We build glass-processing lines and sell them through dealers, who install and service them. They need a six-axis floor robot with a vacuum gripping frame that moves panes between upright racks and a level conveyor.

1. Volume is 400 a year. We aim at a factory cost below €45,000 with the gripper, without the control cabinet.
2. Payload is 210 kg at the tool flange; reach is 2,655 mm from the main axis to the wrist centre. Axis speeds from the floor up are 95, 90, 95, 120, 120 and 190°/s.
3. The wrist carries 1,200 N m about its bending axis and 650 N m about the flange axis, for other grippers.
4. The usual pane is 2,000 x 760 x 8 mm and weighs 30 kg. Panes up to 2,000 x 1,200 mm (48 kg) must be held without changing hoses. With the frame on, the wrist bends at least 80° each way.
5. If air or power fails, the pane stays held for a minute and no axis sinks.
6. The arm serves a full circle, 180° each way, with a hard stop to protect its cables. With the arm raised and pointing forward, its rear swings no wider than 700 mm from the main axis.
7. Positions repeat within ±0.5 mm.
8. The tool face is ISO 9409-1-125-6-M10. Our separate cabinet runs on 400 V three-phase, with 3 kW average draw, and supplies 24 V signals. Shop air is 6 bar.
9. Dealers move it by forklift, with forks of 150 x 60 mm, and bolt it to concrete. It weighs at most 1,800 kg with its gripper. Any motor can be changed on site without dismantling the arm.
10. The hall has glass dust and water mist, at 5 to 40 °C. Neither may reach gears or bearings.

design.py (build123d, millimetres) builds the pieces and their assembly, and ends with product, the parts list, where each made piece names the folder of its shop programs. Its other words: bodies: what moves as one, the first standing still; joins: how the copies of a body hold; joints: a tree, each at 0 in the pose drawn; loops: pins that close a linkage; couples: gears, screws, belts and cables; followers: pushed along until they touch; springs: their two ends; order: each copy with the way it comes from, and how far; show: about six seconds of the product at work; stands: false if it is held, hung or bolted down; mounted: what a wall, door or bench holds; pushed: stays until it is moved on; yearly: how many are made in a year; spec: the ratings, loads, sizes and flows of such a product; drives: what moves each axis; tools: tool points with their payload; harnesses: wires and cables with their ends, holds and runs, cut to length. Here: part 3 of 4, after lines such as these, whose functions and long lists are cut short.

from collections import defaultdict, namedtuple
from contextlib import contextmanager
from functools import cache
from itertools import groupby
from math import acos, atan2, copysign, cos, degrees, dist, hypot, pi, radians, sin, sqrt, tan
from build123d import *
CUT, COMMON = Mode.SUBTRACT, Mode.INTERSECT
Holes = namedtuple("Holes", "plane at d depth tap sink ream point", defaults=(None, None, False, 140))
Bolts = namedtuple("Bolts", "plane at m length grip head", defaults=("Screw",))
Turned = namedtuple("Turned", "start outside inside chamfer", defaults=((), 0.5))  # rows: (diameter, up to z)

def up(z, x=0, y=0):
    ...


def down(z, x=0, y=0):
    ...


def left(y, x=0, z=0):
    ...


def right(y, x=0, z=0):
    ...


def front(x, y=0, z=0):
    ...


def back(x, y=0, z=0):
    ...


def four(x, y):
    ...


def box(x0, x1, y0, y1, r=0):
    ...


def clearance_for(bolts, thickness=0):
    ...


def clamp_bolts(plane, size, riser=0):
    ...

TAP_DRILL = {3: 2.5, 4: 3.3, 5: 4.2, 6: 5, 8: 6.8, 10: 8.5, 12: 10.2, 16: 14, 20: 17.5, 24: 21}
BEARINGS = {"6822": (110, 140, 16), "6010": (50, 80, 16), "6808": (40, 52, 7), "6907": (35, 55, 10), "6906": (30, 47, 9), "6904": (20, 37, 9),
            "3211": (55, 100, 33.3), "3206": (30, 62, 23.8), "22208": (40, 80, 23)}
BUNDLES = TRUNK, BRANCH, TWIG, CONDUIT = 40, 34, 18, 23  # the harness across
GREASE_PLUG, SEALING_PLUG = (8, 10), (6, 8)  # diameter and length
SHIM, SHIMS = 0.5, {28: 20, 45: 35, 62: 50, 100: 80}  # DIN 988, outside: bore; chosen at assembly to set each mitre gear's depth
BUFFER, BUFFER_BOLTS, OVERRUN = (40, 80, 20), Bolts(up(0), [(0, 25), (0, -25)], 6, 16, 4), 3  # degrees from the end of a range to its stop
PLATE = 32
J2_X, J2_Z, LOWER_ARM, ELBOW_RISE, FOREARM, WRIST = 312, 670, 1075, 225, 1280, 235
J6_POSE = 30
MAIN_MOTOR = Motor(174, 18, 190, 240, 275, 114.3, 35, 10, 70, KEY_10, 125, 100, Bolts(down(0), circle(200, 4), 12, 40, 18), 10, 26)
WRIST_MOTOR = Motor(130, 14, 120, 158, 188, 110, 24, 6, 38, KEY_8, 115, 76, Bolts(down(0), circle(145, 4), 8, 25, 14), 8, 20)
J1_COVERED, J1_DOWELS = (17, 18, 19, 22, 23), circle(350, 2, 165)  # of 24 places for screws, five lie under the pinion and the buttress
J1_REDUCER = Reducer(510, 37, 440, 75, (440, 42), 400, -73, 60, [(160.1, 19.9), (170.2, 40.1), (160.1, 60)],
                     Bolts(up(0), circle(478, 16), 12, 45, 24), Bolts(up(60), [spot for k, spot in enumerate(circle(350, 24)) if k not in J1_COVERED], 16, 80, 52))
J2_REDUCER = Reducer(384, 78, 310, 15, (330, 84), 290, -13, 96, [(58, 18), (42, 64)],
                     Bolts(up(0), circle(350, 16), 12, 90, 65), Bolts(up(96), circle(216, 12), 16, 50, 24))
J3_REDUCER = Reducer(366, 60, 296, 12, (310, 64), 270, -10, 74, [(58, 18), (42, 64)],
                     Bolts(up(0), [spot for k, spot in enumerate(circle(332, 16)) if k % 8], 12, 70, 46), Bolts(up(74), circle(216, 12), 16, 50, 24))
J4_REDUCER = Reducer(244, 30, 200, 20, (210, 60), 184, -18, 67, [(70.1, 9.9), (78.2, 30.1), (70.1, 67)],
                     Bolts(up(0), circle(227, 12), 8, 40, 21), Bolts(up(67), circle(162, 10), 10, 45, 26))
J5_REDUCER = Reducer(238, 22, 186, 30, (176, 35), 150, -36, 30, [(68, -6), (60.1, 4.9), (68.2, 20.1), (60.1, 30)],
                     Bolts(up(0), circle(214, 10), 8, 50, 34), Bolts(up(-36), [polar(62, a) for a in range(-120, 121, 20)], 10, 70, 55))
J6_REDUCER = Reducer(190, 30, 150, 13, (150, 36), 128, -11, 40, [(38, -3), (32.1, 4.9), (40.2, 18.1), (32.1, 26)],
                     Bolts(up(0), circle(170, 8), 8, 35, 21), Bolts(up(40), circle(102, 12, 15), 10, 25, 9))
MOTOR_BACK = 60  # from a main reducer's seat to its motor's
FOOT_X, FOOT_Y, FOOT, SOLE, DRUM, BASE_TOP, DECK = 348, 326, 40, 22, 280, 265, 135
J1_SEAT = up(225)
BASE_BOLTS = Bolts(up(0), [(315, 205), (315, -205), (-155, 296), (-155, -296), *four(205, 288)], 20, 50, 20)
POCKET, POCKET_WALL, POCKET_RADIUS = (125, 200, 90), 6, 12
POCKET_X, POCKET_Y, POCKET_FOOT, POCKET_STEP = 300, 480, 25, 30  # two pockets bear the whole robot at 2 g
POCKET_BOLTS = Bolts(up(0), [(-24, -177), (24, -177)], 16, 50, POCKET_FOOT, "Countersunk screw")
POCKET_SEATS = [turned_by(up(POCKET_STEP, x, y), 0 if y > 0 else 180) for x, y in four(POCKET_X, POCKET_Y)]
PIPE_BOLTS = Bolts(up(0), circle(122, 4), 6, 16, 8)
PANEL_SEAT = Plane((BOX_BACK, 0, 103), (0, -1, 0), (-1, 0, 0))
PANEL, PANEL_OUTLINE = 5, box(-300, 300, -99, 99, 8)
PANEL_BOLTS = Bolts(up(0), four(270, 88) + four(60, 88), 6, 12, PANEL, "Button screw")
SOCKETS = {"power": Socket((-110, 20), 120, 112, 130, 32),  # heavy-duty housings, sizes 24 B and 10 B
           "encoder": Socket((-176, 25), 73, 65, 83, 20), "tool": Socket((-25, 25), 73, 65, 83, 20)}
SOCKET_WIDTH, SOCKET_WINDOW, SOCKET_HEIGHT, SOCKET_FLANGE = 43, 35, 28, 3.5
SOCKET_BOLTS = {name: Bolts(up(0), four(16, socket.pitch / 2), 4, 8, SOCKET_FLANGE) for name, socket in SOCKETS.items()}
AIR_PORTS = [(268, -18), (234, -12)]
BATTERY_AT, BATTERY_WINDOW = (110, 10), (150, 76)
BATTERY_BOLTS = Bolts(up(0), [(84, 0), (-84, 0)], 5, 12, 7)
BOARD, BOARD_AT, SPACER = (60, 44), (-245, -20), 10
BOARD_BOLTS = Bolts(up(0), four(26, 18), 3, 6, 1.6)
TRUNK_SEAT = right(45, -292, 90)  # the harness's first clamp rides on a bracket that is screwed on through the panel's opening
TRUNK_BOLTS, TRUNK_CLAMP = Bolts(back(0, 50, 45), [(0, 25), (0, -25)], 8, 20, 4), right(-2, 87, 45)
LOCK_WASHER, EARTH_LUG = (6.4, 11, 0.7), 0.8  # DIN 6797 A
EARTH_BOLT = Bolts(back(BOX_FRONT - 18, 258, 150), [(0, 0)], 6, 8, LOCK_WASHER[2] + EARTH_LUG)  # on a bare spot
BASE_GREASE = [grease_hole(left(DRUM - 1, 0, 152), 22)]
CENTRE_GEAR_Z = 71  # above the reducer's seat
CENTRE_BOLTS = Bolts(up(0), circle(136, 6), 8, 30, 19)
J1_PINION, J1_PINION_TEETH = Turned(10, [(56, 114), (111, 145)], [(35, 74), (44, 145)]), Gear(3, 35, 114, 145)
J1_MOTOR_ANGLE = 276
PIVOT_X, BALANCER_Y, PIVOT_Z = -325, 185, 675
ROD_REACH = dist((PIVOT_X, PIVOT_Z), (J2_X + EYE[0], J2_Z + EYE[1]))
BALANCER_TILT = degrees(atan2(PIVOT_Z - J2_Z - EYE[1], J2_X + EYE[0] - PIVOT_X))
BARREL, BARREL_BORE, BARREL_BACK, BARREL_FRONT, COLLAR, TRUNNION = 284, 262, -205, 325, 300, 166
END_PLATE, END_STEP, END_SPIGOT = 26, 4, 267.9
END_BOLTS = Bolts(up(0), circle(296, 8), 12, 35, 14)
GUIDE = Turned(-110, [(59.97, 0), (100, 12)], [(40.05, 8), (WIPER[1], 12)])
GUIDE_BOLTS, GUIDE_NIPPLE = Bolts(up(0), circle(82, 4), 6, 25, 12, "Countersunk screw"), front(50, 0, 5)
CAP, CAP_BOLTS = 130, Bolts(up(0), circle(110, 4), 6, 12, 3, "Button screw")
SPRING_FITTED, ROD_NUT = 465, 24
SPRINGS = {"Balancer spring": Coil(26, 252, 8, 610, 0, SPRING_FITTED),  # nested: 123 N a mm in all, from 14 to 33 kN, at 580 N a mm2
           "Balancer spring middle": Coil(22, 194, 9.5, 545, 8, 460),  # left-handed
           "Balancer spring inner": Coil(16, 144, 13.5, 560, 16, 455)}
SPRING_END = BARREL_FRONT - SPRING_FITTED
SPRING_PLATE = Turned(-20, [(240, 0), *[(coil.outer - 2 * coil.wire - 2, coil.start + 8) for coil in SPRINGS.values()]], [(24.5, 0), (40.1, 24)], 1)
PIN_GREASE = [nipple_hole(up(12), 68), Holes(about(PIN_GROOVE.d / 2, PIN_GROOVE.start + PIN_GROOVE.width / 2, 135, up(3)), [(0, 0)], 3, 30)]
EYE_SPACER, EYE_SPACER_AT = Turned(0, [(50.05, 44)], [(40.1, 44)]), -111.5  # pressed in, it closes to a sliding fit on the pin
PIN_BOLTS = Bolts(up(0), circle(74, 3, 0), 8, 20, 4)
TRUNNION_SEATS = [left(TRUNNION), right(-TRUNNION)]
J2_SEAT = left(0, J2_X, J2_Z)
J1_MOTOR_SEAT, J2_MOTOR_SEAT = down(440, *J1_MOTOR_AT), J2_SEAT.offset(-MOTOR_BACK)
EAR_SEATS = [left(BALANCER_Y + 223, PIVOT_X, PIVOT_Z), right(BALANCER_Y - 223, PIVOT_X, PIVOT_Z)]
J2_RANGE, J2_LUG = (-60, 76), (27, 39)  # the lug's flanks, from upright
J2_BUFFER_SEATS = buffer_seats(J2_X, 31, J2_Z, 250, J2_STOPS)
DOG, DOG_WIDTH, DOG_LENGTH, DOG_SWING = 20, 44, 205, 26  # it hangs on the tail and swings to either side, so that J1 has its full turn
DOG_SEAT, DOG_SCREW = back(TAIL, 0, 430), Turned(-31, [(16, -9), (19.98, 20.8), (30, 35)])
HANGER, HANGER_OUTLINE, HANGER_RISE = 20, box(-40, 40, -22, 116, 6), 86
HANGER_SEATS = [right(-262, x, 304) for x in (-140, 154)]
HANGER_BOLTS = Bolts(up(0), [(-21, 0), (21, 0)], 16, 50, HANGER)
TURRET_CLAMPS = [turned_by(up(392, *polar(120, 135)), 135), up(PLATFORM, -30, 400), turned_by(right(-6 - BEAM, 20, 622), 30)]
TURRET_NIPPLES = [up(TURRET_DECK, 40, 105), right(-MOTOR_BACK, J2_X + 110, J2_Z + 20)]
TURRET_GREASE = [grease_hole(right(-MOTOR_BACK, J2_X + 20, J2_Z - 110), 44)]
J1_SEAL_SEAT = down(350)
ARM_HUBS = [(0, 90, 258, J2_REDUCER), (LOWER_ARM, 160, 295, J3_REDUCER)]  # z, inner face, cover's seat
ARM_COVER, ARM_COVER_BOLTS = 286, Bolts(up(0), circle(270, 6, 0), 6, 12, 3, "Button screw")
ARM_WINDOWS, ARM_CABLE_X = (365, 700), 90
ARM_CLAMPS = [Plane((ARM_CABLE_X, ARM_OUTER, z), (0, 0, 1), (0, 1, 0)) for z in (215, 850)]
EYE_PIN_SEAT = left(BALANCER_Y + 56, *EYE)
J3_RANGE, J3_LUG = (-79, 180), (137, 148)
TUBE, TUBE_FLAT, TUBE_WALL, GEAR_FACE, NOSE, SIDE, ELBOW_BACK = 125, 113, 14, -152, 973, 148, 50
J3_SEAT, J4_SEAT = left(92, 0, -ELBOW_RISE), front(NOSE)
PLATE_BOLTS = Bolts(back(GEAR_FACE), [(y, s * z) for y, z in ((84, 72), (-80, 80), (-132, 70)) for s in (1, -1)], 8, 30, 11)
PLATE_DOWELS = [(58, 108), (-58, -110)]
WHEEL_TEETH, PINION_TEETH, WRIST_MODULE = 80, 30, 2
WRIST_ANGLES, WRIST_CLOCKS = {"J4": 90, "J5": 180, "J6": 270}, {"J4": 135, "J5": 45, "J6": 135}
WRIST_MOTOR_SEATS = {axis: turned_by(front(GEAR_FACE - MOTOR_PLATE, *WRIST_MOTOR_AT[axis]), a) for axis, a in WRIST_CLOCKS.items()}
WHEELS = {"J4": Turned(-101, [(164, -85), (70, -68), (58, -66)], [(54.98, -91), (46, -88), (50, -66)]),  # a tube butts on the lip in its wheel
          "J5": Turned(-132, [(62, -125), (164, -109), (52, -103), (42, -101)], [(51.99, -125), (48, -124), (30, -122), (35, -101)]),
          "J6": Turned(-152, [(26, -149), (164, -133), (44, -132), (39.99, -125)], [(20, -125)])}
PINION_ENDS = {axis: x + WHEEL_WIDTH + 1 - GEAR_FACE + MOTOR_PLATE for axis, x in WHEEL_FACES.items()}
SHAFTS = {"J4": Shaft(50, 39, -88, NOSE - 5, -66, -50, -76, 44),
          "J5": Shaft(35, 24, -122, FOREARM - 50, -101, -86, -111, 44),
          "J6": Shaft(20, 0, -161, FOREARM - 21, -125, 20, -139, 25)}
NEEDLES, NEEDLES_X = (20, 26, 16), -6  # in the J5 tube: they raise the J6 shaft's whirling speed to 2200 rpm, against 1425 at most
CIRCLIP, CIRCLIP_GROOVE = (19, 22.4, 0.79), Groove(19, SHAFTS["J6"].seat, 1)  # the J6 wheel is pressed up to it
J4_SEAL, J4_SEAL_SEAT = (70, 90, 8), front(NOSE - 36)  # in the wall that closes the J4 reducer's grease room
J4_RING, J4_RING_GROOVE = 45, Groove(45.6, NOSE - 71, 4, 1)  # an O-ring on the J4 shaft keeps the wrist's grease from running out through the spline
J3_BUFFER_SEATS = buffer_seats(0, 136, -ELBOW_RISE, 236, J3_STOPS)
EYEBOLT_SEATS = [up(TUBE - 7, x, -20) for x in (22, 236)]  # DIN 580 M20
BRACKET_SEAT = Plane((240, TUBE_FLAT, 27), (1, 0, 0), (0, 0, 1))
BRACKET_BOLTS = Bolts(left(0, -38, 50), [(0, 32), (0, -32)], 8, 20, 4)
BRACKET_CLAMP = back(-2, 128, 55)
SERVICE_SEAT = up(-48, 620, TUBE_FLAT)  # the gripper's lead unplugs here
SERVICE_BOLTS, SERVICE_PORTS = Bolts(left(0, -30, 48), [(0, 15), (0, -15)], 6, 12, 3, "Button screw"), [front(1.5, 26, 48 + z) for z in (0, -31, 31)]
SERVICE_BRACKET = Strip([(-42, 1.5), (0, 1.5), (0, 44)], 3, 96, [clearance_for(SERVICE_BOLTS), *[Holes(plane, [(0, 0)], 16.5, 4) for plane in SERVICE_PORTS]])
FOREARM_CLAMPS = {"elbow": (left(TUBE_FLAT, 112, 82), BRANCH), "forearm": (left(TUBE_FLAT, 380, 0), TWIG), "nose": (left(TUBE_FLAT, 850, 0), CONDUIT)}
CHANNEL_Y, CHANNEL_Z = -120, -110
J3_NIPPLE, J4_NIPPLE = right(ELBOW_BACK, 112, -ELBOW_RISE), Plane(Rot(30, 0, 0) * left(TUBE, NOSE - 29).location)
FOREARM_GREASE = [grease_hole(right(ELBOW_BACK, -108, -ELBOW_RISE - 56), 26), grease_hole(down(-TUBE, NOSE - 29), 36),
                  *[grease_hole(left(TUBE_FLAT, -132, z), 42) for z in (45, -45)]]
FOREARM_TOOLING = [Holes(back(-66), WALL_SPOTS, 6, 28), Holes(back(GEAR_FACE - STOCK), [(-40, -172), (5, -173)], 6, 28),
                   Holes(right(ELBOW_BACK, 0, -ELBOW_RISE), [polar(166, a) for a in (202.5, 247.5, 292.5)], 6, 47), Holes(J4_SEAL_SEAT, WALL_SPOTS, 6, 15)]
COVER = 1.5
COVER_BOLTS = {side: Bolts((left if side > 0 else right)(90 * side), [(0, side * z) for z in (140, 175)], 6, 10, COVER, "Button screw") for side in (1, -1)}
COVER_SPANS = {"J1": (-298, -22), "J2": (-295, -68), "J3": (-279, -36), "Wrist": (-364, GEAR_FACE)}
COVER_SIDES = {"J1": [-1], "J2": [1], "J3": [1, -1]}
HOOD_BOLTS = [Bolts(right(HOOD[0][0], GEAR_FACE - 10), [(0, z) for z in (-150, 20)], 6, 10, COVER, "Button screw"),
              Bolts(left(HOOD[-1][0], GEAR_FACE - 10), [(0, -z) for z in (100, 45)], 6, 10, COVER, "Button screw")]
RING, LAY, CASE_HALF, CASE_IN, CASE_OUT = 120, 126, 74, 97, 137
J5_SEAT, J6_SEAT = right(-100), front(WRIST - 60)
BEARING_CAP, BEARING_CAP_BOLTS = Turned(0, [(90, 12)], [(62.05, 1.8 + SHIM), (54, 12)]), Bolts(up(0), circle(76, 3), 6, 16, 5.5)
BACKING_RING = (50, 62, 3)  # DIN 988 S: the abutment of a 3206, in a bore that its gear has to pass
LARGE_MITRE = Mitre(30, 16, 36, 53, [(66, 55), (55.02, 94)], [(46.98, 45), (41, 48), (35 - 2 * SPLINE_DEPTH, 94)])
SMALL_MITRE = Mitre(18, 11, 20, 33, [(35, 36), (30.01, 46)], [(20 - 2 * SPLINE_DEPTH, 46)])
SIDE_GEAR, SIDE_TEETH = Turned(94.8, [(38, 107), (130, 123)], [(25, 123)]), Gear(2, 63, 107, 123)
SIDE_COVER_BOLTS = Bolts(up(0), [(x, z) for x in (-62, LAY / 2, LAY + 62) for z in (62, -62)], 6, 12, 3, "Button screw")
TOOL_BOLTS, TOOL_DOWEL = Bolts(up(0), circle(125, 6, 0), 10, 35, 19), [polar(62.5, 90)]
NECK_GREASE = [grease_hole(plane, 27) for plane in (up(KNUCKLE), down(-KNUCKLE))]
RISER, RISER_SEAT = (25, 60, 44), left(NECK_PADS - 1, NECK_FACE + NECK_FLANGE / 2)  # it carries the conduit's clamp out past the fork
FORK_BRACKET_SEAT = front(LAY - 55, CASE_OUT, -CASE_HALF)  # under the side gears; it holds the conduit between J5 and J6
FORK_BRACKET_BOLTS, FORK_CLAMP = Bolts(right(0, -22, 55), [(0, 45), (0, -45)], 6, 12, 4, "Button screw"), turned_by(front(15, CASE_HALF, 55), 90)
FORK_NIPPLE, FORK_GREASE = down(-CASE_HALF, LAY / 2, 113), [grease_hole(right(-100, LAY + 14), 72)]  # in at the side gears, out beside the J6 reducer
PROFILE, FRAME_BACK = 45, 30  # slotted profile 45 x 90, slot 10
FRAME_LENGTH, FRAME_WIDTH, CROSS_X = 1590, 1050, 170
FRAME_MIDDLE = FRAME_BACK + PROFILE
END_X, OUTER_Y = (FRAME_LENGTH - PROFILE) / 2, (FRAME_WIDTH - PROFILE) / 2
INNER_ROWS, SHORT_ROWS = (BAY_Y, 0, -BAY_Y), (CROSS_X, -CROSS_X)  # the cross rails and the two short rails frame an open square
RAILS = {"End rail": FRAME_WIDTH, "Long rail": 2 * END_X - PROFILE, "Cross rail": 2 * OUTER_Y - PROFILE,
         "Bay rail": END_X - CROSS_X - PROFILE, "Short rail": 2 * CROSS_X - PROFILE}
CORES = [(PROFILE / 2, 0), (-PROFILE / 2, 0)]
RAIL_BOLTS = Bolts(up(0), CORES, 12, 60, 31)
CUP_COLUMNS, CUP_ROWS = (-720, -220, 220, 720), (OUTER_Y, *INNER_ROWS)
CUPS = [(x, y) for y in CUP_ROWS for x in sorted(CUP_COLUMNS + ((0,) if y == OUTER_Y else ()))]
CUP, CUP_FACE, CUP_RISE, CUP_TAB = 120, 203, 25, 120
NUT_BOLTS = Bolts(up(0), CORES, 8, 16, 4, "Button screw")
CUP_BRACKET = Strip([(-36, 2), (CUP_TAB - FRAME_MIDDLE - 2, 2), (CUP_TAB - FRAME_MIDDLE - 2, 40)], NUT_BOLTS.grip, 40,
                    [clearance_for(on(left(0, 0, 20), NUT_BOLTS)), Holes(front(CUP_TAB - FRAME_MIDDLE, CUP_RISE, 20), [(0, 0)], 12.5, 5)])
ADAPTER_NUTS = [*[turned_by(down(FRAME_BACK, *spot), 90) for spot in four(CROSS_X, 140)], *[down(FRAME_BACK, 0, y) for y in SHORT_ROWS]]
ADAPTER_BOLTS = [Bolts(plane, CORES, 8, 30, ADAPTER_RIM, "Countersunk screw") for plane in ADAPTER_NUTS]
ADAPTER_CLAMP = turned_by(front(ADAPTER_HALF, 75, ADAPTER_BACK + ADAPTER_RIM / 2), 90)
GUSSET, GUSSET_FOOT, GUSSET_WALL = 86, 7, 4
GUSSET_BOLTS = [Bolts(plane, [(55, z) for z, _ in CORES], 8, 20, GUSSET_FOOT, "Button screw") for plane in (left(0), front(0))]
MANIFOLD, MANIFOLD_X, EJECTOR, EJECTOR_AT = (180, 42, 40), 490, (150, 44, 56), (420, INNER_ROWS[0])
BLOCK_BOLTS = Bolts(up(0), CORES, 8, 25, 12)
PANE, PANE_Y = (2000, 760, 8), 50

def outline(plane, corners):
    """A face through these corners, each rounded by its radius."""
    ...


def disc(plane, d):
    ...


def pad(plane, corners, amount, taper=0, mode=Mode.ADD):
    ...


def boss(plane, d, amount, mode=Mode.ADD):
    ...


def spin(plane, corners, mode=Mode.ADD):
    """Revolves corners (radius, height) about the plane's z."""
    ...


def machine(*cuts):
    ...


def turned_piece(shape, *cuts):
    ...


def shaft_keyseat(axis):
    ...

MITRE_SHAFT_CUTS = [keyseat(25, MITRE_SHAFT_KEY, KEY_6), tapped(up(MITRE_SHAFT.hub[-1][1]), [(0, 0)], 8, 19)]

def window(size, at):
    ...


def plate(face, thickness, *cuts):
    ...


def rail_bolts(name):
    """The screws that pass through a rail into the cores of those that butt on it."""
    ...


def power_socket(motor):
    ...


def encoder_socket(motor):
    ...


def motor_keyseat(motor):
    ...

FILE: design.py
def make_short_slot_nut():
    with BuildPart() as part:
        half = [(4.8, -1), (4.8, -4), (11, -4), (11, -7.8), (5.7, -13.5)]
        pad(front(-10), half + [(-y, z) for y, z in half[::-1]], 20)
        machine(Holes(up(0), [(0, 0)], 8, 15))
    return part.part


def diamond(plane, d, length):
    """A peg that bears across y only, so that the distance to its round mate, along x, needn't be exact."""
    land, flank = d / 8, d / 3
    extrude(disc(plane, d) & outline(plane, [(flank, 0), (land, d / 2 + 0.1), (-land, d / 2 + 0.1), (-flank, 0), (-land, -d / 2 - 0.1), (land, -d / 2 - 0.1)]), length, dir=plane.z_dir)


def make_rail_cap():
    with BuildPart() as part:
        pad(up(0), window((2 * PROFILE, PROFILE), (0, 0)), 2)
        boss(down(0, *CORES[0]), TAP_DRILL[RAIL_BOLTS.m], 10)
        diamond(down(0, *CORES[1]), TAP_DRILL[RAIL_BOLTS.m], 10)
    return part.part


def make_corner_bracket():
    with BuildPart() as part:
        pad(up(-GUSSET / 2), [(0, 0), (GUSSET, 0), (GUSSET, GUSSET_FOOT + 1), (GUSSET_FOOT + 1, GUSSET), (0, GUSSET)], GUSSET)
        pad(up(GUSSET_WALL - GUSSET / 2), box(GUSSET_FOOT, 2 * GUSSET, GUSSET_FOOT, 2 * GUSSET), GUSSET - 2 * GUSSET_WALL, mode=CUT)
        machine(*map(clearance_for, GUSSET_BOLTS))
    return part.part


def make_cup_stem():
    end = CUP_FACE - CUP_TAB
    return turned_piece(Turned(-30, [(10, -16), (12, 0), (18, 8), (12, end - 30), (16, end - 22), (10, end - 12)], [(4, end - 12)]))


def make_suction_cup():
    with BuildPart() as part:
        spin(up(0), [(5, -22), (11, -22), (12, -12, 3), (CUP / 2 - 4, -5, 6), (CUP / 2, 0), (CUP / 2 - 4, 0), (CUP / 2 - 10, -2.5), (2, -4), (2, -12), (5, -12)])
    return part.part


def make_manifold():
    with BuildPart() as part:
        pad(up(0), window(MANIFOLD[:2], (0, 0)), MANIFOLD[2])
        machine(clearance_for(BLOCK_BOLTS, MANIFOLD[2]))
    return part.part


def make_ejector_block():
    with BuildPart() as part:
        pad(up(0), window(EJECTOR[:2], (0, 0)), EJECTOR[2])
        machine(clearance_for(BLOCK_BOLTS, EJECTOR[2]))
    return part.part


def make_glass_pane():
    return plate(outline(up(0), window(PANE[:2], (0, 0))), PANE[2])


# ---------------------------------------------------------------- where each copy goes, in the order of assembly
# The faces of reducers, motor plate, cable pipe and wrist covers close on a bead of flange sealant, which is no piece here
ROBOT = Pos(0, 0, PLATE)
ARM = ROBOT * Pos(J2_X, 0, J2_Z)
FORE = ARM * Pos(0, 0, LOWER_ARM + ELBOW_RISE)
HAND = FORE * Pos(FOREARM, 0, 0)
TOOL = HAND * front(WRIST).location * Rot(0, 0, J6_POSE)
BALANCER = ROBOT * Pos(PIVOT_X, BALANCER_Y, PIVOT_Z) * Rot(0, BALANCER_TILT, 0)
X, Y, Z = Vector(1, 0, 0), Vector(0, 1, 0), Vector(0, 0, 1)
FLIP = Rot(180, 0, 0)
PLACES, BODIES, JOINS, JOINTS, COUPLES, BENCHES = defaultdict(list), defaultdict(list), [], [], [], [[]]
SCREWS, CLAMPS, MOTORS, PANEL_SOCKETS, BLOCK_COPIES = {}, {}, {}, {}, {}


def at(frame, plane):
    return frame * plane.location


def point(frame, x=0, y=0, z=0):
    return [round(v, 3) for v in (frame * Pos(x, y, z)).position]


def way(frame, x=0, y=0, z=1):
    return (frame * Pos(x, y, z)).position - frame.position


def copies(name, body, places):
    names = [f"{name}-{len(PLACES[name]) + k + 1}" for k in range(len(places))]
    PLACES[name] += places
    BODIES[body] += names
    return names


def step(names, side=None, travel=0):
    BENCHES[-1].append({"put": names} | ({"from": [round(v, 6) for v in side], "travel": travel} if travel else {}))


def put(name, body, place, side=None, travel=0, **joins):
    names = copies(name, body, place if isinstance(place, list) else [place])
    step(names, side, travel)
    JOINS.extend([names[0], other, how] for how, other in joins.items())
    return names[0]


@contextmanager
def bench(name, side=None, travel=0):
    """What is put inside is built aside, and then goes in as one."""
    BENCHES.append([])
    yield
    steps = BENCHES.pop()
    BENCHES[-1].append({"group": name, "steps": steps})
    step(["@" + name], side, travel)


def onward(*moves):
    """The last thing put comes in round a corner: these are its further moves, from its place outward."""
    last = BENCHES[-1][-1]
    last["path"] = [[round(v, 4) for v in move] for move in (Vector(last.pop("from")) * last.pop("travel"), *moves)]


def screw(body, frame, bolts, singly=False, clear=5, then=None):
    name, seat = f"{bolts.head} M{bolts.m}x{bolts.length}", at(frame, bolts.plane)
    SCREWS[name] = bolts.head, bolts.m, bolts.length
    places = [seat * Pos(x, y, bolts.grip) for x, y in bolts.at]
    for place in places if singly else [places]:
        put(name, body, place, way(seat), bolts.length + clear)
        if then:
            onward(then)


def end_bolt(body, seat, m, length):
    """A washer and a screw that draw a gear onto its shaft."""
    put(f"End washer M{m}", body, seat, way(seat), 90)
    screw(body, seat, Bolts(up(0), [(0, 0)], m, length, 3))


def key(body, frame, slot):
    seat = at(frame, slot.plane)
    put(f"Key {slot.width}x{slot.length}", body, seat, way(seat), 15)


def bearing(size, place, inner, outer, side=None, travel=0):
    rings = copies(f"Bearing {size} inner", inner, [place]) + copies(f"Bearing {size} outer", outer, [place])
    step(rings, side, travel)
    return rings


def pressed(*pairs):
    JOINS.extend([a, b, "press"] for a, b in pairs)


def hinge(name, fixed, moves, place, axis=None, **more):
    JOINTS.append({"name": name, "type": "hinge", "on": fixed, "moves": moves, "at": point(place), "axis": [round(v, 6) for v in axis or way(place)]} | more)


def couple(follows, drive, ratio, *between, **more):
    COUPLES.append({"follows": follows, "drive": drive, "ratio": ratio, "between": list(between)} | more)


def motor(axis, size, body, seat, phase=0):
    """A servo motor with its brake, encoder, seal and key."""
    kind, rotor = "Main" if size is MAIN_MOTOR else "Wrist", f"{axis} rotor"
    names = [copies(f"{kind} motor {part}", body, [seat])[0] for part in ("stator", "brake", "encoder")] + copies(f"{kind} motor rotor", rotor, [seat * Rot(0, 0, phase)])
    step(names)
    put(f"O-ring {size.seal}", body, seat * Pos(0, 0, -1.2), way(seat), size.out + 10)
    key(rotor, seat * Rot(0, 0, phase), motor_keyseat(size))
    hinge(rotor, body, rotor, seat)
    MOTORS[axis] = names, seat, size


def reducer(axis, seat, case, carrier, feed=None, carrier_at=None, feed_at=None):
    names = copies(f"{axis} reducer case", case, [seat]) + copies(f"{axis} reducer carrier", carrier, [carrier_at or seat])
    return names + (copies(f"{axis} reducer input", feed, [feed_at or seat]) if feed else [])


def main_motor(axis, body, seat):
    """The motor of J2 or J3 with the reducer's input gear on its shaft."""
    flange = seat * Pos(0, 0, -MOTOR_BACK)
    with bench(f"{axis} motor", -Y, 320):
        motor(axis, MAIN_MOTOR, body, flange)
        put(f"{axis} reducer input", f"{axis} rotor", seat, Y, 80)
        screw(f"{axis} rotor", seat, Bolts(up(10), [(0, 0)], MAIN_MOTOR.draw, 60, 40))
    screw(body, flange, MAIN_MOTOR.bolts)


def motor_cover(axis, body):
    seat, (start, end) = MOTORS[axis][1], COVER_SPANS[axis]
    with bench(f"{axis} cover", -way(seat), 300):
        wall = put(f"{axis} cover", body, seat * Pos(0, 0, start))
        side = way(seat, 0, COVER_SIDES[axis][-1], 0)
        if axis == "J3":
            put("J3 cover", body, seat * Pos(0, 0, end) * FLIP, side, 20, weld=wall)
        else:
            put(f"{axis} cover side", body, at(seat, left(90 if axis == "J2" else -90 - COVER)), side, 20, weld=wall)
        place = seat * (Pos(0, 0, start) * FLIP if axis == "J1" else Pos(0, 0, start - COVER))
        put("J3 cover end" if axis == "J3" else "Stepped cover end", body, place, -way(seat), 20, weld=wall)  # TIG, ground flush
    for side in COVER_SIDES[axis]:
        screw(body, seat, COVER_BOLTS[side])


def cable_clamp(label, body, frame, plane, size, riser=0):
    seat = at(frame, plane.offset(riser))
    if riser:
        put("Clamp riser", body, at(frame, plane), way(seat), 30)
    name = put(f"Cable clamp {size}", body, seat, way(seat), 30)
    screw(body, frame, clamp_bolts(plane, size, riser), singly=True)
    CLAMPS[label] = {"by": name, "at": point(seat, z=size / 2 + 6), "along": list(way(seat, 1, 0, 0))}


def grease_plugs(body, frame, holes):
    for hole in holes:
        put("Grease plug", body, at(frame, hole.plane), way(at(frame, hole.plane)), 15)  # with thread sealant


def grease_nipples(body, frame, planes):
    for plane in planes:
        put("Grease nipple", body, at(frame, plane), way(at(frame, plane)), 20)


def buffers(body, frame, planes):
    for plane in planes:
        put("Buffer", body, at(frame, plane), way(at(frame, plane)), 20)
        screw(body, at(frame, plane), BUFFER_BOLTS)


def sealing_plugs(body, casting, seat, spots):
    """They close the clamping holes that lead into grease."""
    names = copies("Sealing plug", body, [seat * Pos(*spot, -SEALING_PLUG[1]) for spot in spots])
    step(names, way(seat), 60)
    pressed(*[(name, casting) for name in names])


def fit_base():
    put("Floor plate", "base", ROBOT)
    with bench("base casting", Z, 50):
        put("Base", "base", ROBOT)
        put("Earth lock washer", "base", at(ROBOT, EARTH_BOLT.plane), -X, 10)
        screw("base", ROBOT, EARTH_BOLT)  # drawn tight once the harness's ring lug is under it
        grease_plugs("base", ROBOT, BASE_GREASE)
    screw("base", ROBOT, BASE_BOLTS)
    for k, plane in enumerate(POCKET_SEATS, 1):
        seat = at(ROBOT, plane)
        with bench(f"foot pocket {k}", Z, 30):
            foot = put("Pocket foot", "base", seat)
            put("Fork pocket", "base", seat * Pos(0, 0, POCKET_FOOT + POCKET[2] / 2), Z, 20, weld=foot)  # MIG fillets
        screw("base", seat, POCKET_BOLTS)
    put("Cable pipe", "base", ROBOT * Pos(0, 0, DECK), Z, 150)
    screw("base", ROBOT * Pos(0, 0, DECK), PIPE_BOLTS)
    seat = at(ROBOT, J1_SEAT)
    with bench("J1 reducer", Z, 240):
        step(reducer("J1", seat, "base", "turret", "centre gear"))
        put("Dowel 12x50", "turret", [seat * Pos(*spot, J1_REDUCER.face - 20) for spot in J1_DOWELS], Z, 30, press="J1 reducer carrier-1")
    screw("base", seat, J1_REDUCER.case_bolts)
    gear = seat * Pos(0, 0, CENTRE_GEAR_Z)
    put("Centre gear", "centre gear", gear, Z, 100)
    screw("centre gear", gear, CENTRE_BOLTS)
    inner, _ = bearing("6822", gear * Pos(0, 0, 34), "centre gear", "turret", Z, 60)
    pressed((inner, "Centre gear-1"))  # the outer ring slides into the turret, which the dowels guide from 14 higher up


def fit_turret():
    with bench("turret casting", Z, 120):
        put("Turret", "turret", ROBOT)
        put("Lip seal", "turret", ROBOT * Pos(J1_SEAL_SEAT.origin), -Z, 100, press="Turret-1")
        sealing_plugs("turret", "Turret-1", at(ROBOT, J2_SEAT.offset(-22)), MAIN_MOTOR.bolts.at)
        grease_plugs("turret", ROBOT, TURRET_GREASE)
    for s in (1, -1):
        screw("turret", at(ROBOT, J1_SEAT), J1_REDUCER.hub_bolts._replace(at=[spot for spot in J1_REDUCER.hub_bolts.at if spot[1] * s > 0]), clear=125, then=Y * (600 * s))
    hinge("J1", "base", "turret", at(ROBOT, J1_SEAT), range=[-180, 180])
    hinge("centre gear", "turret", "centre gear", at(ROBOT, J1_SEAT))
    for label, plane, size in zip(("turret", "shoulder", "beam"), TURRET_CLAMPS, BUNDLES):
        cable_clamp(label, "turret", ROBOT, plane, size)
    seat, phase = at(ROBOT, J1_MOTOR_SEAT), 180 - J1_MOTOR_ANGLE + 180 / J1_PINION_TEETH.teeth
    with bench("J1 motor", Z, 170):
        motor("J1", MAIN_MOTOR, "turret", seat, phase)
        put("J1 pinion", "J1 rotor", seat * Rot(0, 0, phase), -Z, 80)
        end_bolt("J1 rotor", seat * Pos(0, 0, J1_PINION.inside[0][1]), 10, 25)
    screw("turret", seat, MAIN_MOTOR.bolts)
    seat = at(ROBOT, J2_SEAT)
    step(reducer("J2", seat, "turret", "lower arm"), Y, 80)
    screw("turret", seat, J2_REDUCER.case_bolts)
    main_motor("J2", "turret", seat)
    buffers("turret", ROBOT, J2_BUFFER_SEATS)
    grease_nipples("turret", ROBOT, TURRET_NIPPLES)
    seat = at(ROBOT, DOG_SEAT)
    put("J1 dog", "dog", seat * Pos(0, 0, 0.5), -X, 40)
    put("Dog screw", "turret", seat, -X, 50)
    hinge("dog", "turret", "dog", seat * Pos(0, 0, DOG / 2), range=[-DOG_SWING, DOG_SWING])


def fit_arms():
    put("Lower arm", "lower arm", ARM, Y, 100)
    screw("lower arm", at(ROBOT, J2_SEAT), J2_REDUCER.hub_bolts)
    hinge("J2", "turret", "lower arm", at(ROBOT, J2_SEAT), range=list(J2_RANGE))
    seat = at(FORE, J3_SEAT)
    with bench("elbow", -Y, 60):
        put("Forearm", "forearm", FORE)
        for holes in (FOREARM_TOOLING[0], FOREARM_TOOLING[-1]):
            sealing_plugs("forearm", "Forearm-1", at(FORE, holes.plane), holes.at)
        grease_plugs("forearm", FORE, FOREARM_GREASE)
        step(reducer("J3", seat, "forearm", "lower arm"), Y, 60)
        screw("forearm", seat, J3_REDUCER.case_bolts)
        buffers("forearm", FORE, J3_BUFFER_SEATS)
    screw("lower arm", seat, J3_REDUCER.hub_bolts)
    hinge("J3", "lower arm", "forearm", seat, -Y, range=list(J3_RANGE))
    main_motor("J3", "forearm", seat)
    grease_nipples("forearm", FORE, [J3_NIPPLE, J4_NIPPLE])
    put("Eyebolt plug", "forearm", [at(FORE, plane) for plane in EYEBOLT_SEATS], Z, 25)
    for z, _, y, _ in ARM_HUBS:
        put("Arm cover", "lower arm", at(ARM, left(y, 0, z)), Y, 120)
        screw("lower arm", at(ARM, left(y, 0, z)), ARM_COVER_BOLTS)
    bracket = at(FORE, BRACKET_SEAT)
    put("Cable bracket", "forearm", bracket, Y, 20)
    screw("forearm", bracket, BRACKET_BOLTS)
    cable_clamp("bracket", "forearm", bracket, BRACKET_CLAMP, BRANCH)
    for label, plane in zip(("arm low", "arm high"), ARM_CLAMPS):
        cable_clamp(label, "lower arm", ARM, plane, BRANCH)
    for label, clamp in FOREARM_CLAMPS.items():
        cable_clamp(label, "forearm", FORE, *clamp)
    bracket = at(FORE, SERVICE_SEAT)
    put("Service bracket", "forearm", bracket, Y, 20)
    screw("forearm", bracket, SERVICE_BOLTS)
    for name, plane in zip(("Signal coupler", "Bulkhead union", "Bulkhead union"), SERVICE_PORTS):
        put(name, "forearm", at(bracket, plane), X, 30)
        put("Coupling nut", "forearm", at(bracket, plane.offset(-SERVICE_BRACKET.thickness)) * FLIP, -X, 20)


def fit_shaft(axis, size, x, around, housing):
    """It goes in from behind, and is turned by its wheel until the spline takes."""
    line, body, length = at(FORE, front(0)), f"{axis} shaft", SHAFTS[axis].end - SHAFTS[axis].start
    with bench(body, -X, length + 100):
        shaft = put(body, body, line)
        if axis == "J5":
            put("Needle bearing", body, line * Pos(0, 0, NEEDLES_X), -X, 150, press=shaft)
        if axis == "J6":
            put("Circlip", body, line * Pos(0, 0, CIRCLIP_GROOVE.start), -X, 50)
        key(body, line, shaft_keyseat(axis))
        wheel = put(f"{axis} wheel", body, line, -X, 50, press=shaft)
        if axis == "J6":
            inner, outer = bearing("6808", line * Pos(0, 0, WHEELS["J5"].start), body, "J5 shaft", X, length)
            pressed((inner, wheel), (outer, "J5 wheel-1"))  # transition fits
        inner, outer = bearing(size, line * Pos(0, 0, x), body, around, *((-X, 20) if axis == "J6" else (X, length)))
        if axis == "J4":
            put(f"O-ring {J4_RING}", body, line * Pos(0, 0, J4_RING_GROOVE.start + J4_RING_GROOVE.width / 2), X, 80)
    pressed((inner, shaft), (outer, housing))  # transition fits
    if around == "forearm":
        hinge(body, around, body, line * Pos(0, 0, x))


def fit_j4():
    seat = at(FORE, J4_SEAT)
    put("J4 seal", "forearm", at(FORE, J4_SEAL_SEAT.offset(-J4_SEAL[2])), X, 60, press="Forearm-1")
    step(reducer("J4", seat, "forearm", "neck", "J4 shaft"), X, 100)
    screw("forearm", seat, J4_REDUCER.case_bolts)
    hinge("J4", "forearm", "neck", seat, range=[-360, 360])
    fit_shaft("J4", "6010", -66, "forearm", "Forearm-1")


def fit_wrist_drives():
    fit_shaft("J5", "6907", -101, "J4 shaft", "J4 wheel-1")
    fit_shaft("J6", "6904", -161, "forearm", "Motor plate-1")
    put("Dowel 8x20", "forearm", [at(FORE, back(GEAR_FACE + 11)) * Pos(*spot) for spot in PLATE_DOWELS], -X, 30, press="Forearm-1")
    put("Motor plate", "forearm", FORE, -X, 60)
    screw("forearm", FORE, PLATE_BOLTS)
    for axis, plane in WRIST_MOTOR_SEATS.items():
        seat, phase = at(FORE, plane), WRIST_ANGLES[axis] + 180 + 180 / PINION_TEETH - WRIST_CLOCKS[axis]
        with bench(f"{axis} motor", -X, 120):
            motor(axis, WRIST_MOTOR, "forearm", seat, phase)
            put(f"{axis} pinion", f"{axis} rotor", seat * Rot(0, 0, phase), X, 50)
            end_bolt(f"{axis} rotor", seat * Pos(0, 0, PINION_ENDS[axis]), 8, {"J4": 70, "J5": 50, "J6": 25}[axis])
        screw("forearm", seat, WRIST_MOTOR.bolts)


def mitre_cartridge(body, seat, housing, holder, phase):
    """A mitre shaft with its bearing, put in from the left."""
    place = seat * Rot(0, 0, phase)
    with bench(body, Y, 130):
        inner, outer = bearing("3206", seat * Pos(0, 0, 71), body, holder)
        put("Shim 62", holder, seat * Pos(0, 0, 71 - SHIM), -Y, 10)
        put("Backing ring", holder, seat * Pos(0, 0, 71 - SHIM - BACKING_RING[2]), -Y, 10)
        shaft = put("Mitre shaft", body, place, -Y, 60)
        key(body, place, MITRE_SHAFT_CUTS[0])
    pressed((inner, shaft), (outer, housing))  # the outer ring slides in, and the cap clamps it between two shims
    put("Shim 62", holder, seat * Pos(0, 0, 71 + BEARINGS["3206"][2]), Y, 50)
    put("Bearing cap", holder, seat * Pos(0, 0, 93), Y, 50)
    screw(holder, seat * Pos(0, 0, 93), BEARING_CAP_BOLTS)
    return place


def fit_wrist():
    rear, cross, lay, j5, j6 = (at(HAND, plane) for plane in (back(0), left(0), left(0, LAY), J5_SEAT, J6_SEAT))
    half, mesh, flange = 180 / SMALL_MITRE.teeth, Rot(0, 0, 180 / LARGE_MITRE.teeth), j6 * Rot(0, 0, J6_POSE)
    with bench("wrist", X, 240):
        put("Wrist neck", "neck", HAND)
        grease_plugs("neck", HAND, NECK_GREASE)
        with bench("mitre pinions", -X, 240):
            inner, outer = bearing("3211", rear * Pos(0, 0, 55), "J5 shaft", "neck")
            put("Shim 100", "neck", rear * Pos(0, 0, 55 - SHIM), X, 10)
            large = put("Large mitre gear", "J5 shaft", rear, X, 50)
            pressed((inner, large), (outer, "Wrist neck-1"))  # the outer ring slides in, and the sleeve, faced to suit the shim, clamps it
            inner, outer = bearing("6906", rear * Pos(0, 0, LARGE_MITRE.toe), "J6 shaft", "J5 shaft", X, 20)
            pressed((inner, put("Small mitre gear", "J6 shaft", rear, X, 20)), (outer, large))
        put("Bearing sleeve", "neck", at(HAND, front(0)), -X, 170)
        put("Wrist fork", "fork", HAND, X, 210)
        grease_plugs("fork", HAND, FORK_GREASE)
        grease_nipples("fork", HAND, [FORK_NIPPLE])
        places = [mitre_cartridge("cross shaft", cross, "Wrist neck-1", "neck", half), mitre_cartridge("lay shaft", lay, "Wrist fork-1", "fork", -half)]
        put("Lip seal", "fork", cross * Pos(0, 0, CASE_IN), Y, 50, press="Wrist fork-1")
        for body, place in zip(("cross shaft", "lay shaft"), places):
            put("Side gear", body, place, Y, 50)
            end_bolt(body, place * Pos(0, 0, SIDE_TEETH.end), 8, 20)
        put("Side cover", "fork", cross * Pos(0, 0, CASE_OUT), Y, 20)
        screw("fork", cross * Pos(0, 0, CASE_OUT), SIDE_COVER_BOLTS)
        with bench("J5 reducer", -Y, 90):
            step(reducer("J5", j5, "fork", "neck", "J5 input", feed_at=j5 * mesh))
            put("Shim 45", "J5 input", at(HAND, right(-LARGE_MITRE.hub[-1][1])), Y, 60)
            put("Large mitre gear", "J5 input", at(HAND, right(0)) * mesh, Y, 60)
            end_bolt("J5 input", at(HAND, left(-45)), 10, 25)
        screw("neck", j5, J5_REDUCER.hub_bolts)
        put("Round cover", "fork", j5, -Y, 20)
        screw("fork", j5, J5_REDUCER.case_bolts)
        with bench("J6 reducer", X, 60):
            step(reducer("J6", j6, "fork", "tool", "J6 input", carrier_at=flange))
            put("Shim 28", "J6 input", at(HAND, front(LAY + SMALL_MITRE.hub[-1][1])), -X, 40)
            put("Small mitre gear", "J6 input", at(HAND, front(LAY)), -X, 40)
            end_bolt("J6 input", at(HAND, back(LAY + SMALL_MITRE.toe)), 8, 20)
        screw("fork", j6, J6_REDUCER.case_bolts)
        put("Tool flange", "tool", flange, X, 20)
        screw("tool", flange, J6_REDUCER.hub_bolts)
    screw("neck", at(FORE, J4_SEAT), J4_REDUCER.hub_bolts, singly=True)
    hinge("J5", "neck", "fork", j5, range=[-125, 125])  # the bare arm's; with this frame the controller keeps to 95 each way
    hinge("J6", "fork", "tool", j6, range=[-360 - J6_POSE, 360 - J6_POSE])
    for body, holder, place in (("J5 input", "neck", j5), ("cross shaft", "fork", cross * Pos(0, 0, 110)), ("lay shaft", "fork", lay * Pos(0, 0, 80)), ("J6 input", "fork", j6)):
        hinge(body, holder, body, place)  # the cross shaft runs in the neck, but its angle is counted from the fork
    hinge("J5 shaft", "neck", "J5 shaft", rear * Pos(0, 0, 70), X)


def fit_balancer():
    along, nose, eye = way(BALANCER, 1, 0, 0), at(BALANCER, front(BARREL_FRONT)), at(BALANCER, left(0, ROD_REACH))
    tail, guide, pin = at(BALANCER, front(SPRING_END)), nose * Pos(0, 0, END_PLATE), at(ARM, EYE_PIN_SEAT)
    with bench("balancer", -along, 420):
        put("Balancer housing", "balancer", BALANCER)
        for plane in TRUNNION_SEATS:
            put("Trunnion bush", "balancer", at(BALANCER, plane), plane.z_dir, 30, press="Balancer housing-1")
        with bench("spring pack", along, 540):
            put("Balancer end plate", "balancer", nose)
            put("Rod guide", "balancer", guide, along, 120)
            screw("balancer", guide, GUIDE_BOLTS)
            grease_nipples("balancer", guide, [GUIDE_NIPPLE])
            put("Rod wiper", "balancer", guide * Pos(0, 0, GUIDE.inside[0][1]), along, 10, press="Rod guide-1")
            put("Balancer rod", "rod", tail, -along, 200)
            put("Rod eye", "rod", eye, along, 40)  # 400 N m, with locking compound
            inner, outer = bearing("22208", eye * Pos(0, 0, -11.5), "lower arm", "rod", Y, 40)
            for name, coil in SPRINGS.items():
                put(name, "balancer", tail * Pos(0, 0, coil.start), -along, 60 + SPRING_FITTED)
            put("Spring plate", "rod", tail, -along, 70)
            put("Rod nut", "rod", tail * Pos(0, 0, SPRING_PLATE.start) * FLIP, -along, 40)  # while a press holds the springs at their fitted length
        screw("balancer", nose, END_BOLTS)
        put("Balancer cap", "balancer", at(BALANCER, back(BARREL_BACK)), -along, 20)
        screw("balancer", at(BALANCER, back(BARREL_BACK)), CAP_BOLTS)
    for plane in EAR_SEATS:
        put("Trunnion pin", "turret", at(ROBOT, plane), plane.z_dir, 100)
        screw("turret", at(ROBOT, plane), PIN_BOLTS)
        grease_nipples("turret", at(ROBOT, plane), [PIN_GREASE[0].plane])
    put("Eye spacer", "lower arm", pin * Pos(0, 0, EYE_SPACER_AT), -Y, 46, press="Lower arm-1")
    onward(X * -30, Z * 500)
    pressed((inner, put("Eye pin", "lower arm", pin, Y, 150)), (outer, "Rod eye-1"))  # the inner ring slides onto the pin, between shoulder and spacer
    screw("lower arm", pin, PIN_BOLTS)
    hinge("balancer swing", "turret", "balancer", BALANCER, Y, range=[-23, 16])
    JOINTS.append({"name": "balancer stroke", "type": "slide", "on": "balancer", "moves": "rod", "at": point(guide), "axis": list(along), "range": [-3, 156]})


def fit_panel():
    seat, bracket = at(ROBOT, PANEL_SEAT), at(ROBOT, TRUNK_SEAT)
    with bench("trunk clamp", -X, 320):  # closed on the harness outside the base
        put("Trunk bracket", "base", bracket)
        cable_clamp("base", "base", bracket, TRUNK_CLAMP, TRUNK)
    screw("base", bracket, TRUNK_BOLTS)
    outside = seat * Pos(0, 0, PANEL)
    with bench("panel", -X, 60):
        put("Connector panel", "base", seat)
        for name, socket in SOCKETS.items():
            PANEL_SOCKETS[name] = put("Power socket" if name == "power" else "Panel socket", "base", outside * Pos(*socket.at), -X, 20)
            screw("base", outside * Pos(*socket.at), SOCKET_BOLTS[name])
        put("Air coupling", "base", [outside * Pos(*spot) for spot in AIR_PORTS], -X, 30)
        put("Coupling nut", "base", [seat * Pos(*spot) * FLIP for spot in AIR_PORTS], X, 30)
        put("Battery box", "base", outside * Pos(*BATTERY_AT), -X, 50)
        screw("base", outside * Pos(*BATTERY_AT), BATTERY_BOLTS)
        board = seat * Pos(*BOARD_AT) * FLIP
        put("Board spacer", "base", [board * Pos(*spot) for spot in BOARD_BOLTS.at], X, 10)
        put("Backup board", "base", board * Pos(0, 0, SPACER), X, 10)
        screw("base", board * Pos(0, 0, SPACER), BOARD_BOLTS)
    screw("base", seat, PANEL_BOLTS)
    for name, socket in SOCKETS.items():  # a locking lever holds each
        put("Power plug" if name == "power" else "Cabinet plug", "base", outside * Pos(*socket.at, SOCKET_HEIGHT), -X, 20, press=PANEL_SOCKETS[name])

def fit_covers():
    for axis, body in (("J1", "turret"), ("J2", "turret"), ("J3", "forearm")):
        motor_cover(axis, body)
    start = COVER_SPANS["Wrist"][0]
    with bench("wrist cover", -X, 230):
        wall = put("Wrist cover", "forearm", at(FORE, front(start)))
        put("Wrist cover end", "forearm", at(FORE, front(start - COVER)), -X, 20, weld=wall)  # TIG, ground flush
    for bolts in HOOD_BOLTS:
        screw("forearm", FORE, bolts)
    for k, plane in enumerate(HANGER_SEATS, 1):
        seat = at(ROBOT, plane)
        with bench(f"turret pocket {k}", -Y, 30):
            hanger = put("Pocket hanger", "turret", seat)
            put("Fork pocket", "turret", ROBOT * Pos(plane.origin) * Pos(0, -HANGER - POCKET[1] / 2, HANGER_RISE), -Y, 20, weld=hanger)  # MIG fillets
        screw("turret", seat, HANGER_BOLTS)


def rail_place(x, y, along, outward):
    """A rail's length lies along the one direction of the frame, and its +y side faces the other."""
    length, side = Vector(*along), Vector(*outward)
    return at(TOOL, Plane((x, y, FRAME_MIDDLE), side.cross(length), length))


def stem_y(y):
    """Every row of cups stands on its rails, so that the usual pane covers three."""
    return y + PROFILE / 2 + CUP_RISE


def cup_seat(x, y):
    return at(TOOL, Plane((x, y + PROFILE / 2, FRAME_MIDDLE), (0, 0, 1), (0, 1, 0)))


def gusset_place(sx, sy):
    """In that corner of the frame, its first leg on the long rail."""
    return at(TOOL, Plane((sx * (END_X - PROFILE / 2), sy * (OUTER_Y - PROFILE / 2), FRAME_MIDDLE), (-sx, 0, 0), (0, 0, sx * sy)))


def block_seat(x, y):
    return at(TOOL, right(y - PROFILE / 2, x, FRAME_MIDDLE - PROFILE / 2))


GUSSETS = {corner: gusset_place(*corner) for corner in four(1, 1)}
ZONES = [(-MANIFOLD_X if y == EJECTOR_AT[1] else MANIFOLD_X, y) for y in CUP_ROWS]  # one for each row of cups
BLOCKS = [("Manifold", block_seat(*zone)) for zone in ZONES] + [("Ejector block", block_seat(*EJECTOR_AT))]
SLOT_NUTS = ([("Short slot nut", cup_seat(*cup) * Pos(*core) * Rot(0, 0, 90)) for cup in CUPS for core in CORES]
             + [("Short slot nut", at(place, bolts.plane) * Pos(*spot)) for place in GUSSETS.values() for bolts in GUSSET_BOLTS for spot in bolts.at]
             + [("Slot nut", at(TOOL, plane)) for plane in ADAPTER_NUTS] + [("Slot nut", seat) for _, seat in BLOCKS])


def fit_rail(name, place, side=None):
    """A rail, with the nuts that slide into its slots first, and the vacuum blocks that it carries."""
    def inside(nut):
        p = (place.inverse() * nut * Pos(0, 0, -5)).position
        return abs(p.X) < PROFILE and abs(p.Y) < PROFILE / 2 and abs(p.Z) < RAILS[name] / 2

    nuts = sorted((nut for nut in SLOT_NUTS if inside(nut[1])), key=lambda nut: nut[1].position.dot(way(place)))
    if not nuts:
        return put(name, "tool", place, side, 60 * bool(side))
    with bench(f"{name.lower()} {len(PLACES[name]) + 1}", side, 60 * bool(side)):
        copy = put(name, "tool", place)
        for kind, row in groupby(nuts, key=lambda nut: nut[0]):
            put(kind, "tool", [seat for _, seat in row], way(place), RAILS[name])
        for k, (block, seat) in enumerate(BLOCKS, 1):
            if inside(seat):
                BLOCK_COPIES[k] = put(block, "tool", seat, way(seat), 20)
                screw("tool", seat, BLOCK_BOLTS, clear=EJECTOR[2])
    return copy


def fit_conduit_clamps():
    cable_clamp("neck", "neck", HAND, RISER_SEAT, CONDUIT, RISER[2])
    bracket = at(HAND, FORK_BRACKET_SEAT)
    put("Fork bracket", "fork", bracket, Y, 60)
    screw("fork", bracket, FORK_BRACKET_BOLTS)
    cable_clamp("fork", "fork", bracket, FORK_CLAMP, CONDUIT)


def fit_gripper():
    u, v, w = way(TOOL, 1, 0, 0), way(TOOL, 0, 1, 0), way(TOOL)
    put("Dowel 10x20", "tool", TOOL * Pos(*TOOL_DOWEL[0], -10), w, 20, press="Tool flange-1")
    with bench("frame", w, 30):
        to_short, to_bay = rail_bolts("Cross rail")
        for s, half in ((1, "left half"), (-1, "right half")):
            place = rail_place(s * CROSS_X, 0, (0, 1), (s, 0))
            with bench(half, -u, 60 * (s < 0)):
                fit_rail("Cross rail", place)
                for y in INNER_ROWS:
                    fit_rail("Bay rail", rail_place(s * (END_X + CROSS_X) / 2, y, (s, 0), (0, 1)), u * s)
                screw("tool", place, to_bay)
            for y in SHORT_ROWS * (s > 0):
                fit_rail("Short rail", rail_place(0, y, (1, 0), (0, -1)), -u)
            screw("tool", place, to_short)
        for s in (1, -1):
            place = rail_place(0, s * OUTER_Y, (1, 0), (0, s))
            with bench("upper edge" if s > 0 else "lower edge", v * s, 2 * GUSSET):
                fit_rail("Long rail", place)
                for corner in (GUSSETS[1, s], GUSSETS[-1, s]):
                    put("Corner bracket", "tool", corner, v * -s, 20)
                    screw("tool", corner, GUSSET_BOLTS[0], clear=50)
            screw("tool", place, *rail_bolts("Long rail"))
        for s in (1, -1):
            place = rail_place(s * END_X, 0, (0, 1), (s, 0))
            end = fit_rail("End rail", place, u * s)
            screw("tool", place, *rail_bolts("End rail"))
            for corner in (GUSSETS[s, 1], GUSSETS[s, -1]):
                screw("tool", corner, GUSSET_BOLTS[1], clear=50)
            for plane in (up(FRAME_WIDTH / 2), down(-FRAME_WIDTH / 2)):
                put("Rail cap", "tool", at(place, plane), way(at(place, plane)), 20, press=end)  # on barbed pegs
        put("Cup bracket", "tool", [cup_seat(x, y) * Rot(90, 0, 0) * Pos(0, 0, -CUP_BRACKET.width / 2) for x, y in CUPS], v, 10)
        for cup in CUPS:
            screw("tool", cup_seat(*cup), NUT_BOLTS)
        stems = [TOOL * Pos(x, stem_y(y)) for x, y in CUPS]
        put("Cup stem", "tool", [stem * Pos(0, 0, CUP_TAB) for stem in stems], w, 40)
        put("Stem nut", "tool", [stem * Pos(0, 0, CUP_TAB - CUP_BRACKET.thickness) * FLIP for stem in stems], -w, 35)
        put("Suction cup", "tool", [stem * Pos(0, 0, CUP_FACE) for stem in stems], w, 20)
        put("Adapter plate", "tool", TOOL, -w, 20)
        for bolts in ADAPTER_BOLTS:
            screw("tool", TOOL, bolts)
        cable_clamp("adapter", "tool", TOOL, ADAPTER_CLAMP, CONDUIT)
    screw("tool", TOOL, TOOL_BOLTS)  # through the open square
    put("Glass pane", "tool", TOOL * Pos(0, PANE_Y, CUP_FACE), w, 30)  # the three lower rows hold it, each a sealed zone of 2450 N at -0.6 bar; the top row is valved off


for stage in (fit_base, fit_turret, fit_arms, fit_j4, fit_wrist, fit_wrist_drives, fit_panel, fit_covers, fit_balancer, fit_conduit_clamps, fit_gripper):
    stage()


# The cabinet is left out: its six drive stages, breakers, brake relays and two-channel stop circuit end at the three panel sockets.
# 400 V from the drive stages, 12 A (30 at peak) on J1 to J3 and 5.5 A (14) on J4 to J6: power socket, one motor cable an axis.
# Earth, from the cabinet: a core to each motor, and a wire to a screw of its own in the base.
# 90 V 0.5 A a brake, from the relays that the stop circuit drops: the last two cores of each motor cable.
# 5 V 0.2 A an encoder, from the axis card, with a serial pair that also reports the winding's heat: encoder socket, one cable an axis.
# 6 V 2 mA from four D cells through the backup board: the last two cores of each encoder cable.
# 24 V 0.5 A and nine signals, from the cabinet's I/O: tool socket, tool cable to the ejector block. Air, 6 bar: two hoses, for suction and blow-off.
# Cable and hoses part at the service bracket; from there they cross the wrist in a conduit that is clamped on both sides of each of its joints.
def lead(frame, *spots):
    return [point(frame, *spot) for spot in spots]


def heading(frame, *direction):
    return [round(v, 4) for v in way(frame, *direction).normalized()]


def port(copy, kind, seat, **more):
    return {"on": copy, "by": kind, "at": point(seat), "out": heading(seat)} | more


def breakout(frame, spot, direction):
    return {"at": point(frame, *spot), "along": heading(frame, *direction)}


def motor_ends():
    ends = {}
    for axis, (names, seat, size) in MOTORS.items():
        turn_to = {"J1": -Z, "J2": Y, "J3": None}.get(axis, Vector(0, -1, -1).normalized())
        angled = {"exit": [round(v, 4) for v in turn_to]} if turn_to else {}
        ends[f"{axis} power"] = port(names[0], "M23 6" if size is MAIN_MOTOR else "M17 6", at(seat, power_socket(size)), keyed=f"insert coded {axis}", **angled)
        ends[f"{axis} encoder"] = port(names[2], "M12 8", at(seat, encoder_socket(size)), keyed=f"label {axis}", **(angled if size is WRIST_MOTOR else {}))
    return ends


def axis_cables():
    cables = []
    for k, (axis, (_, _, size)) in enumerate(MOTORS.items()):
        section, across, amps = (4, 12.5, 12) if size is MAIN_MOTOR else (1, 8.5, 5.5)
        power = [(f"{axis} U", "black", amps), (f"{axis} V", "brown", amps), (f"{axis} W", "grey", amps), ("PE", "green-yellow", 0),
                 (f"{axis} BK+", "red 0.5 mm2", 0.5), (f"{axis} BK-", "blue 0.5 mm2", 0.5)]
        signal = [("+5V", "red", 0.2), ("0V", "blue", 0.2), (f"{axis} D+", "green", 0.02), (f"{axis} D-", "yellow", 0.02), ("+6V", "brown", 0.01), ("0V", "white", 0.01)]
        for socket, cores, area, d in (("power", power, section, across), ("encoder", signal, 0.34, 6.5)):
            cables.append({"kind": f"6x{area} screened robot cable", "d": d, "from": socket, "to": f"{axis} {socket}",
                           "cores": [[net, str(6 * k + pin), str(pin), colour, load] for pin, (net, colour, load) in enumerate(cores, 1)]})
    return cables


def service_ends(plane):
    """The coupler and the two unions, on one side of the service bracket."""
    ports = (("coupler", "Signal coupler-1", "M12 12"), ("union 1", "Bulkhead union-1", "fitting"), ("union 2", "Bulkhead union-2", "fitting"))
    return {name: port(copy, kind, at(at(at(FORE, SERVICE_SEAT), seat), plane)) for (name, copy, kind), seat in zip(ports, SERVICE_PORTS)}


def tool_lines(cable, hoses, d, bore):
    """Cable and hoses are (from, to)."""
    return [*[{"kind": f"PU hose {d}x{bore}", "d": d, "from": f"{hoses[0]} {k}", "to": f"{hoses[1]} {k}"} for k in (1, 2)],
            {"kind": "12x0.14 screened robot cable", "from": cable[0], "to": cable[1], "cores": [[net, str(pin), str(pin), *rest] for pin, (net, *rest) in enumerate(TOOL_CORES, 1)]}]


INSIDE_PANEL, EJECTOR_SEAT = at(ROBOT, PANEL_SEAT), BLOCKS[-1][1]
TOOL_CORES = [("+24V", "brown", 0.5), ("0V tool", "blue", 0.5), ("blow", "white", 0.1),
              *[(f"suck {k}", colour, 0.1) for k, colour in enumerate(("green", "pink", "yellow", "black"), 1)],
              *[(f"vacuum {k}", colour, 0.01) for k, colour in enumerate(("grey", "red", "violet", "orange"), 1)]]
SLEEVED = "yellow sleeve"
TOOL_HOLDS = {label: CLAMPS[label] for label in ("nose", "neck", "fork", "adapter")}
ARM_HOLDS = {label: clamp for label, clamp in CLAMPS.items() if label not in TOOL_HOLDS}
ARM_HARNESS = {
    "name": "Arm", "after": "@trunk clamp",
    "ends": {**motor_ends(),
             **{name: port("Connector panel-1", "heavy-duty 37", at(INSIDE_PANEL, down(-8, *socket.at)), drawn=PANEL_SOCKETS[name],
                           amps=40 if name == "power" else 10, keyed="coding pins") for name, socket in SOCKETS.items()},
             **{f"air {k}": port(f"Air coupling-{k}", "fitting", at(INSIDE_PANEL, down(PANEL - 22, *spot))) for k, spot in enumerate(AIR_PORTS, 1)},
             **service_ends(down(-20)),
             "earth": {"on": "Earth lock washer-1", "by": "ring M6", "at": point(at(ROBOT, EARTH_BOLT.plane), z=LOCK_WASHER[2]), "out": [0, -1, 0], "row": [-1, 0, 0]},
             "backup": {"board": "Backup board-1", "ref": "J2"}},
    "holds": ARM_HOLDS | {"duct": breakout(ROBOT, (-290, 0, 62), (1, 0, 0)), "hip": breakout(ROBOT, (-106, 106, 418), (-1, 1, 0)),
                          "waist": breakout(ROBOT, (-232, 0, 418), (0.3, -1, 0)), "guard": breakout(ROBOT, (46, -51, 637), (26, 0, 15)),
                          "ledge": breakout(FORE, (80, 136, 82), (-1, 0, 0)), "hood": breakout(FORE, (-165, CHANNEL_Y - 2, CHANNEL_Z - 2), (-1, 0, 0)),
                          "fan": breakout(FORE, (440, TUBE_FLAT + 17, 0), (1, 0, 0))},
    "runs": [*[{"via": [name, length, "duct"], "cover": "ties"} for name, length in (("power", 240), ("encoder", 280))],
             ["tool", 205, "duct"], ["air 1", 350, "duct"], ["air 2", 320, "duct"], ["backup", 120, "encoder"], ["power", 210, "earth"],
             ["duct", 85, "base", 1300, *lead(ROBOT, (-120, -35, 50), (-10, -170, 30), (140, -150, 30), (205, 0, 30), (140, 120, 30), (35, 95, 40),
                                             (0, 10, 140), (5, -5, 300), (-10, 10, 385)), "turret", 30, "hip"],  # a loose turn under the deck spreads the twist of J1
             {"via": ["hip", 240, *lead(ROBOT, (-172, 130, 418), (-236, 68, 418)), "waist"], "cover": "ties"},
             ["waist", 375, *lead(ROBOT, (-180, -105, 412), (-115, -178, 460)), "J1 power"],
             ["waist", 485, *lead(ROBOT, (-195, -105, 425), (-155, -180, 520), (-150, -186, 660)), "J1 encoder"],
             ["waist", 375, *lead(ROBOT, (-175, -64, 440), (-70, -58, 550)), "beam", 30, "guard"],
             ["guard", 250, *lead(ROBOT, (145, -90, 665)), "J2 power"],
             ["guard", 385, *lead(ROBOT, (128, -100, 655), (145, -230, 650), (165, -305, 668)), "J2 encoder"],
             {"via": ["hip", 400, *lead(ROBOT, (-160, 210, 385), (-135, 330, 348)), "shoulder", 800, *lead(ROBOT, (200, 410, 370), (370, 400, 600)), "arm low",
                      680, *lead(ARM, (ARM_CABLE_X, 322, 460), (ARM_CABLE_X, 322, 600)), "arm high",
                      790, *lead(FORE, (70, 440, -250), (150, 450, -40), (210, 360, 72)), "bracket", 170, "elbow", 32, "ledge"], "cover": SLEEVED},
             {"via": ["ledge", 670, *lead(FORE, (0, 112, 105), (-36, 30, 146), (-36, -70, 130), (-36, CHANNEL_Y, 40), (-38, CHANNEL_Y, -50), (-90, CHANNEL_Y, -108)), "hood"], "cover": SLEEVED},
             ["hood", 545, *lead(FORE, (-270, -128, -130), (-275, -133, -210)), "J3 power"],
             ["hood", 325, *lead(FORE, (-235, -165, -150), (-215, -220, -220)), "J3 encoder"],
             *[["hood", length, *lead(FORE, *[(x, y, z) for y, z in spots]), f"{axis} {socket}"]
               for axis, lengths, spots in (("J4", (305, 375), [(-55, -55)]), ("J5", (325, 325), [(-190, -75), (-215, -10)]), ("J6", (315, 375), [(-85, -185), (-15, -215)]))
               for socket, x, length in zip(("power", "encoder"), (-267, -344), lengths)],
             {"via": ["ledge", 470, *lead(FORE, (10, 140, 42), (70, 130, -6), (240, 127, 0)), "forearm", 61, "fan"], "cover": "sleeve"},
             ["fan", 130, "coupler"], ["fan", 175, "union 1"], ["fan", 175, "union 2"]],
    "wires": [*[["+6V", f"backup.{k}", f"encoder.{6 * k - 1}", "AWG24 red", 0.01] for k in range(1, 7)],
              *[["0V", f"backup.{k + 6}", f"encoder.{6 * k}", "AWG24 black", 0.01] for k in range(1, 7)], ["PE", "power.37", "earth.1", "4 mm2 green-yellow"]],
    "cables": [*axis_cables(), *tool_lines(("tool", "coupler"), ("air", "union"), 8, 5)]}
TOOL_HARNESS = {
    "name": "Tool",
    "ends": {**service_ends(up(14)), "valves": port("Ejector block-1", "M12 12", at(EJECTOR_SEAT, back(-EJECTOR[0] / 2, 0, 20))),
             **{f"inlet {k}": port("Ejector block-1", "fitting", at(EJECTOR_SEAT, back(-EJECTOR[0] / 2, y, 42))) for k, y in enumerate((-10, 10), 1)}},
    "holds": TOOL_HOLDS | {"fan": breakout(FORE, (800, TUBE_FLAT + 20, 0), (1, 0, 0)), "bay": breakout(TOOL, (219, 125, 90), (0.3, 1, 0))},
    "runs": [["coupler", 130, "fan"], ["union 1", 175, "fan"], ["union 2", 175, "fan"],
             {"via": ["fan", 51, "nose", 1100, *lead(HAND, (-290, 165, -20), (-215, 300, -50), (-320, 425, -60), (-435, 310, -10), (-350, 185, 25)), "neck",  # J4 winds this bow on
                      350, *lead(HAND, (-50, 200, 0)), "fork",
                      1120, *lead(HAND, (185, 205, -10), (205, 340, -30), (90, 455, 20), (-15, 330, 120), (110, 170, 170)), "adapter"], "cover": "conduit 17"},  # and J6 this one
             {"via": ["adapter", 93, "bay"], "cover": "sleeve"}, ["bay", 190, "valves"], ["bay", 205, "inlet 1"], ["bay", 200, "inlet 2"]],
    "cables": tool_lines(("coupler", "valves"), ("union", "inlet"), 6, 4)}
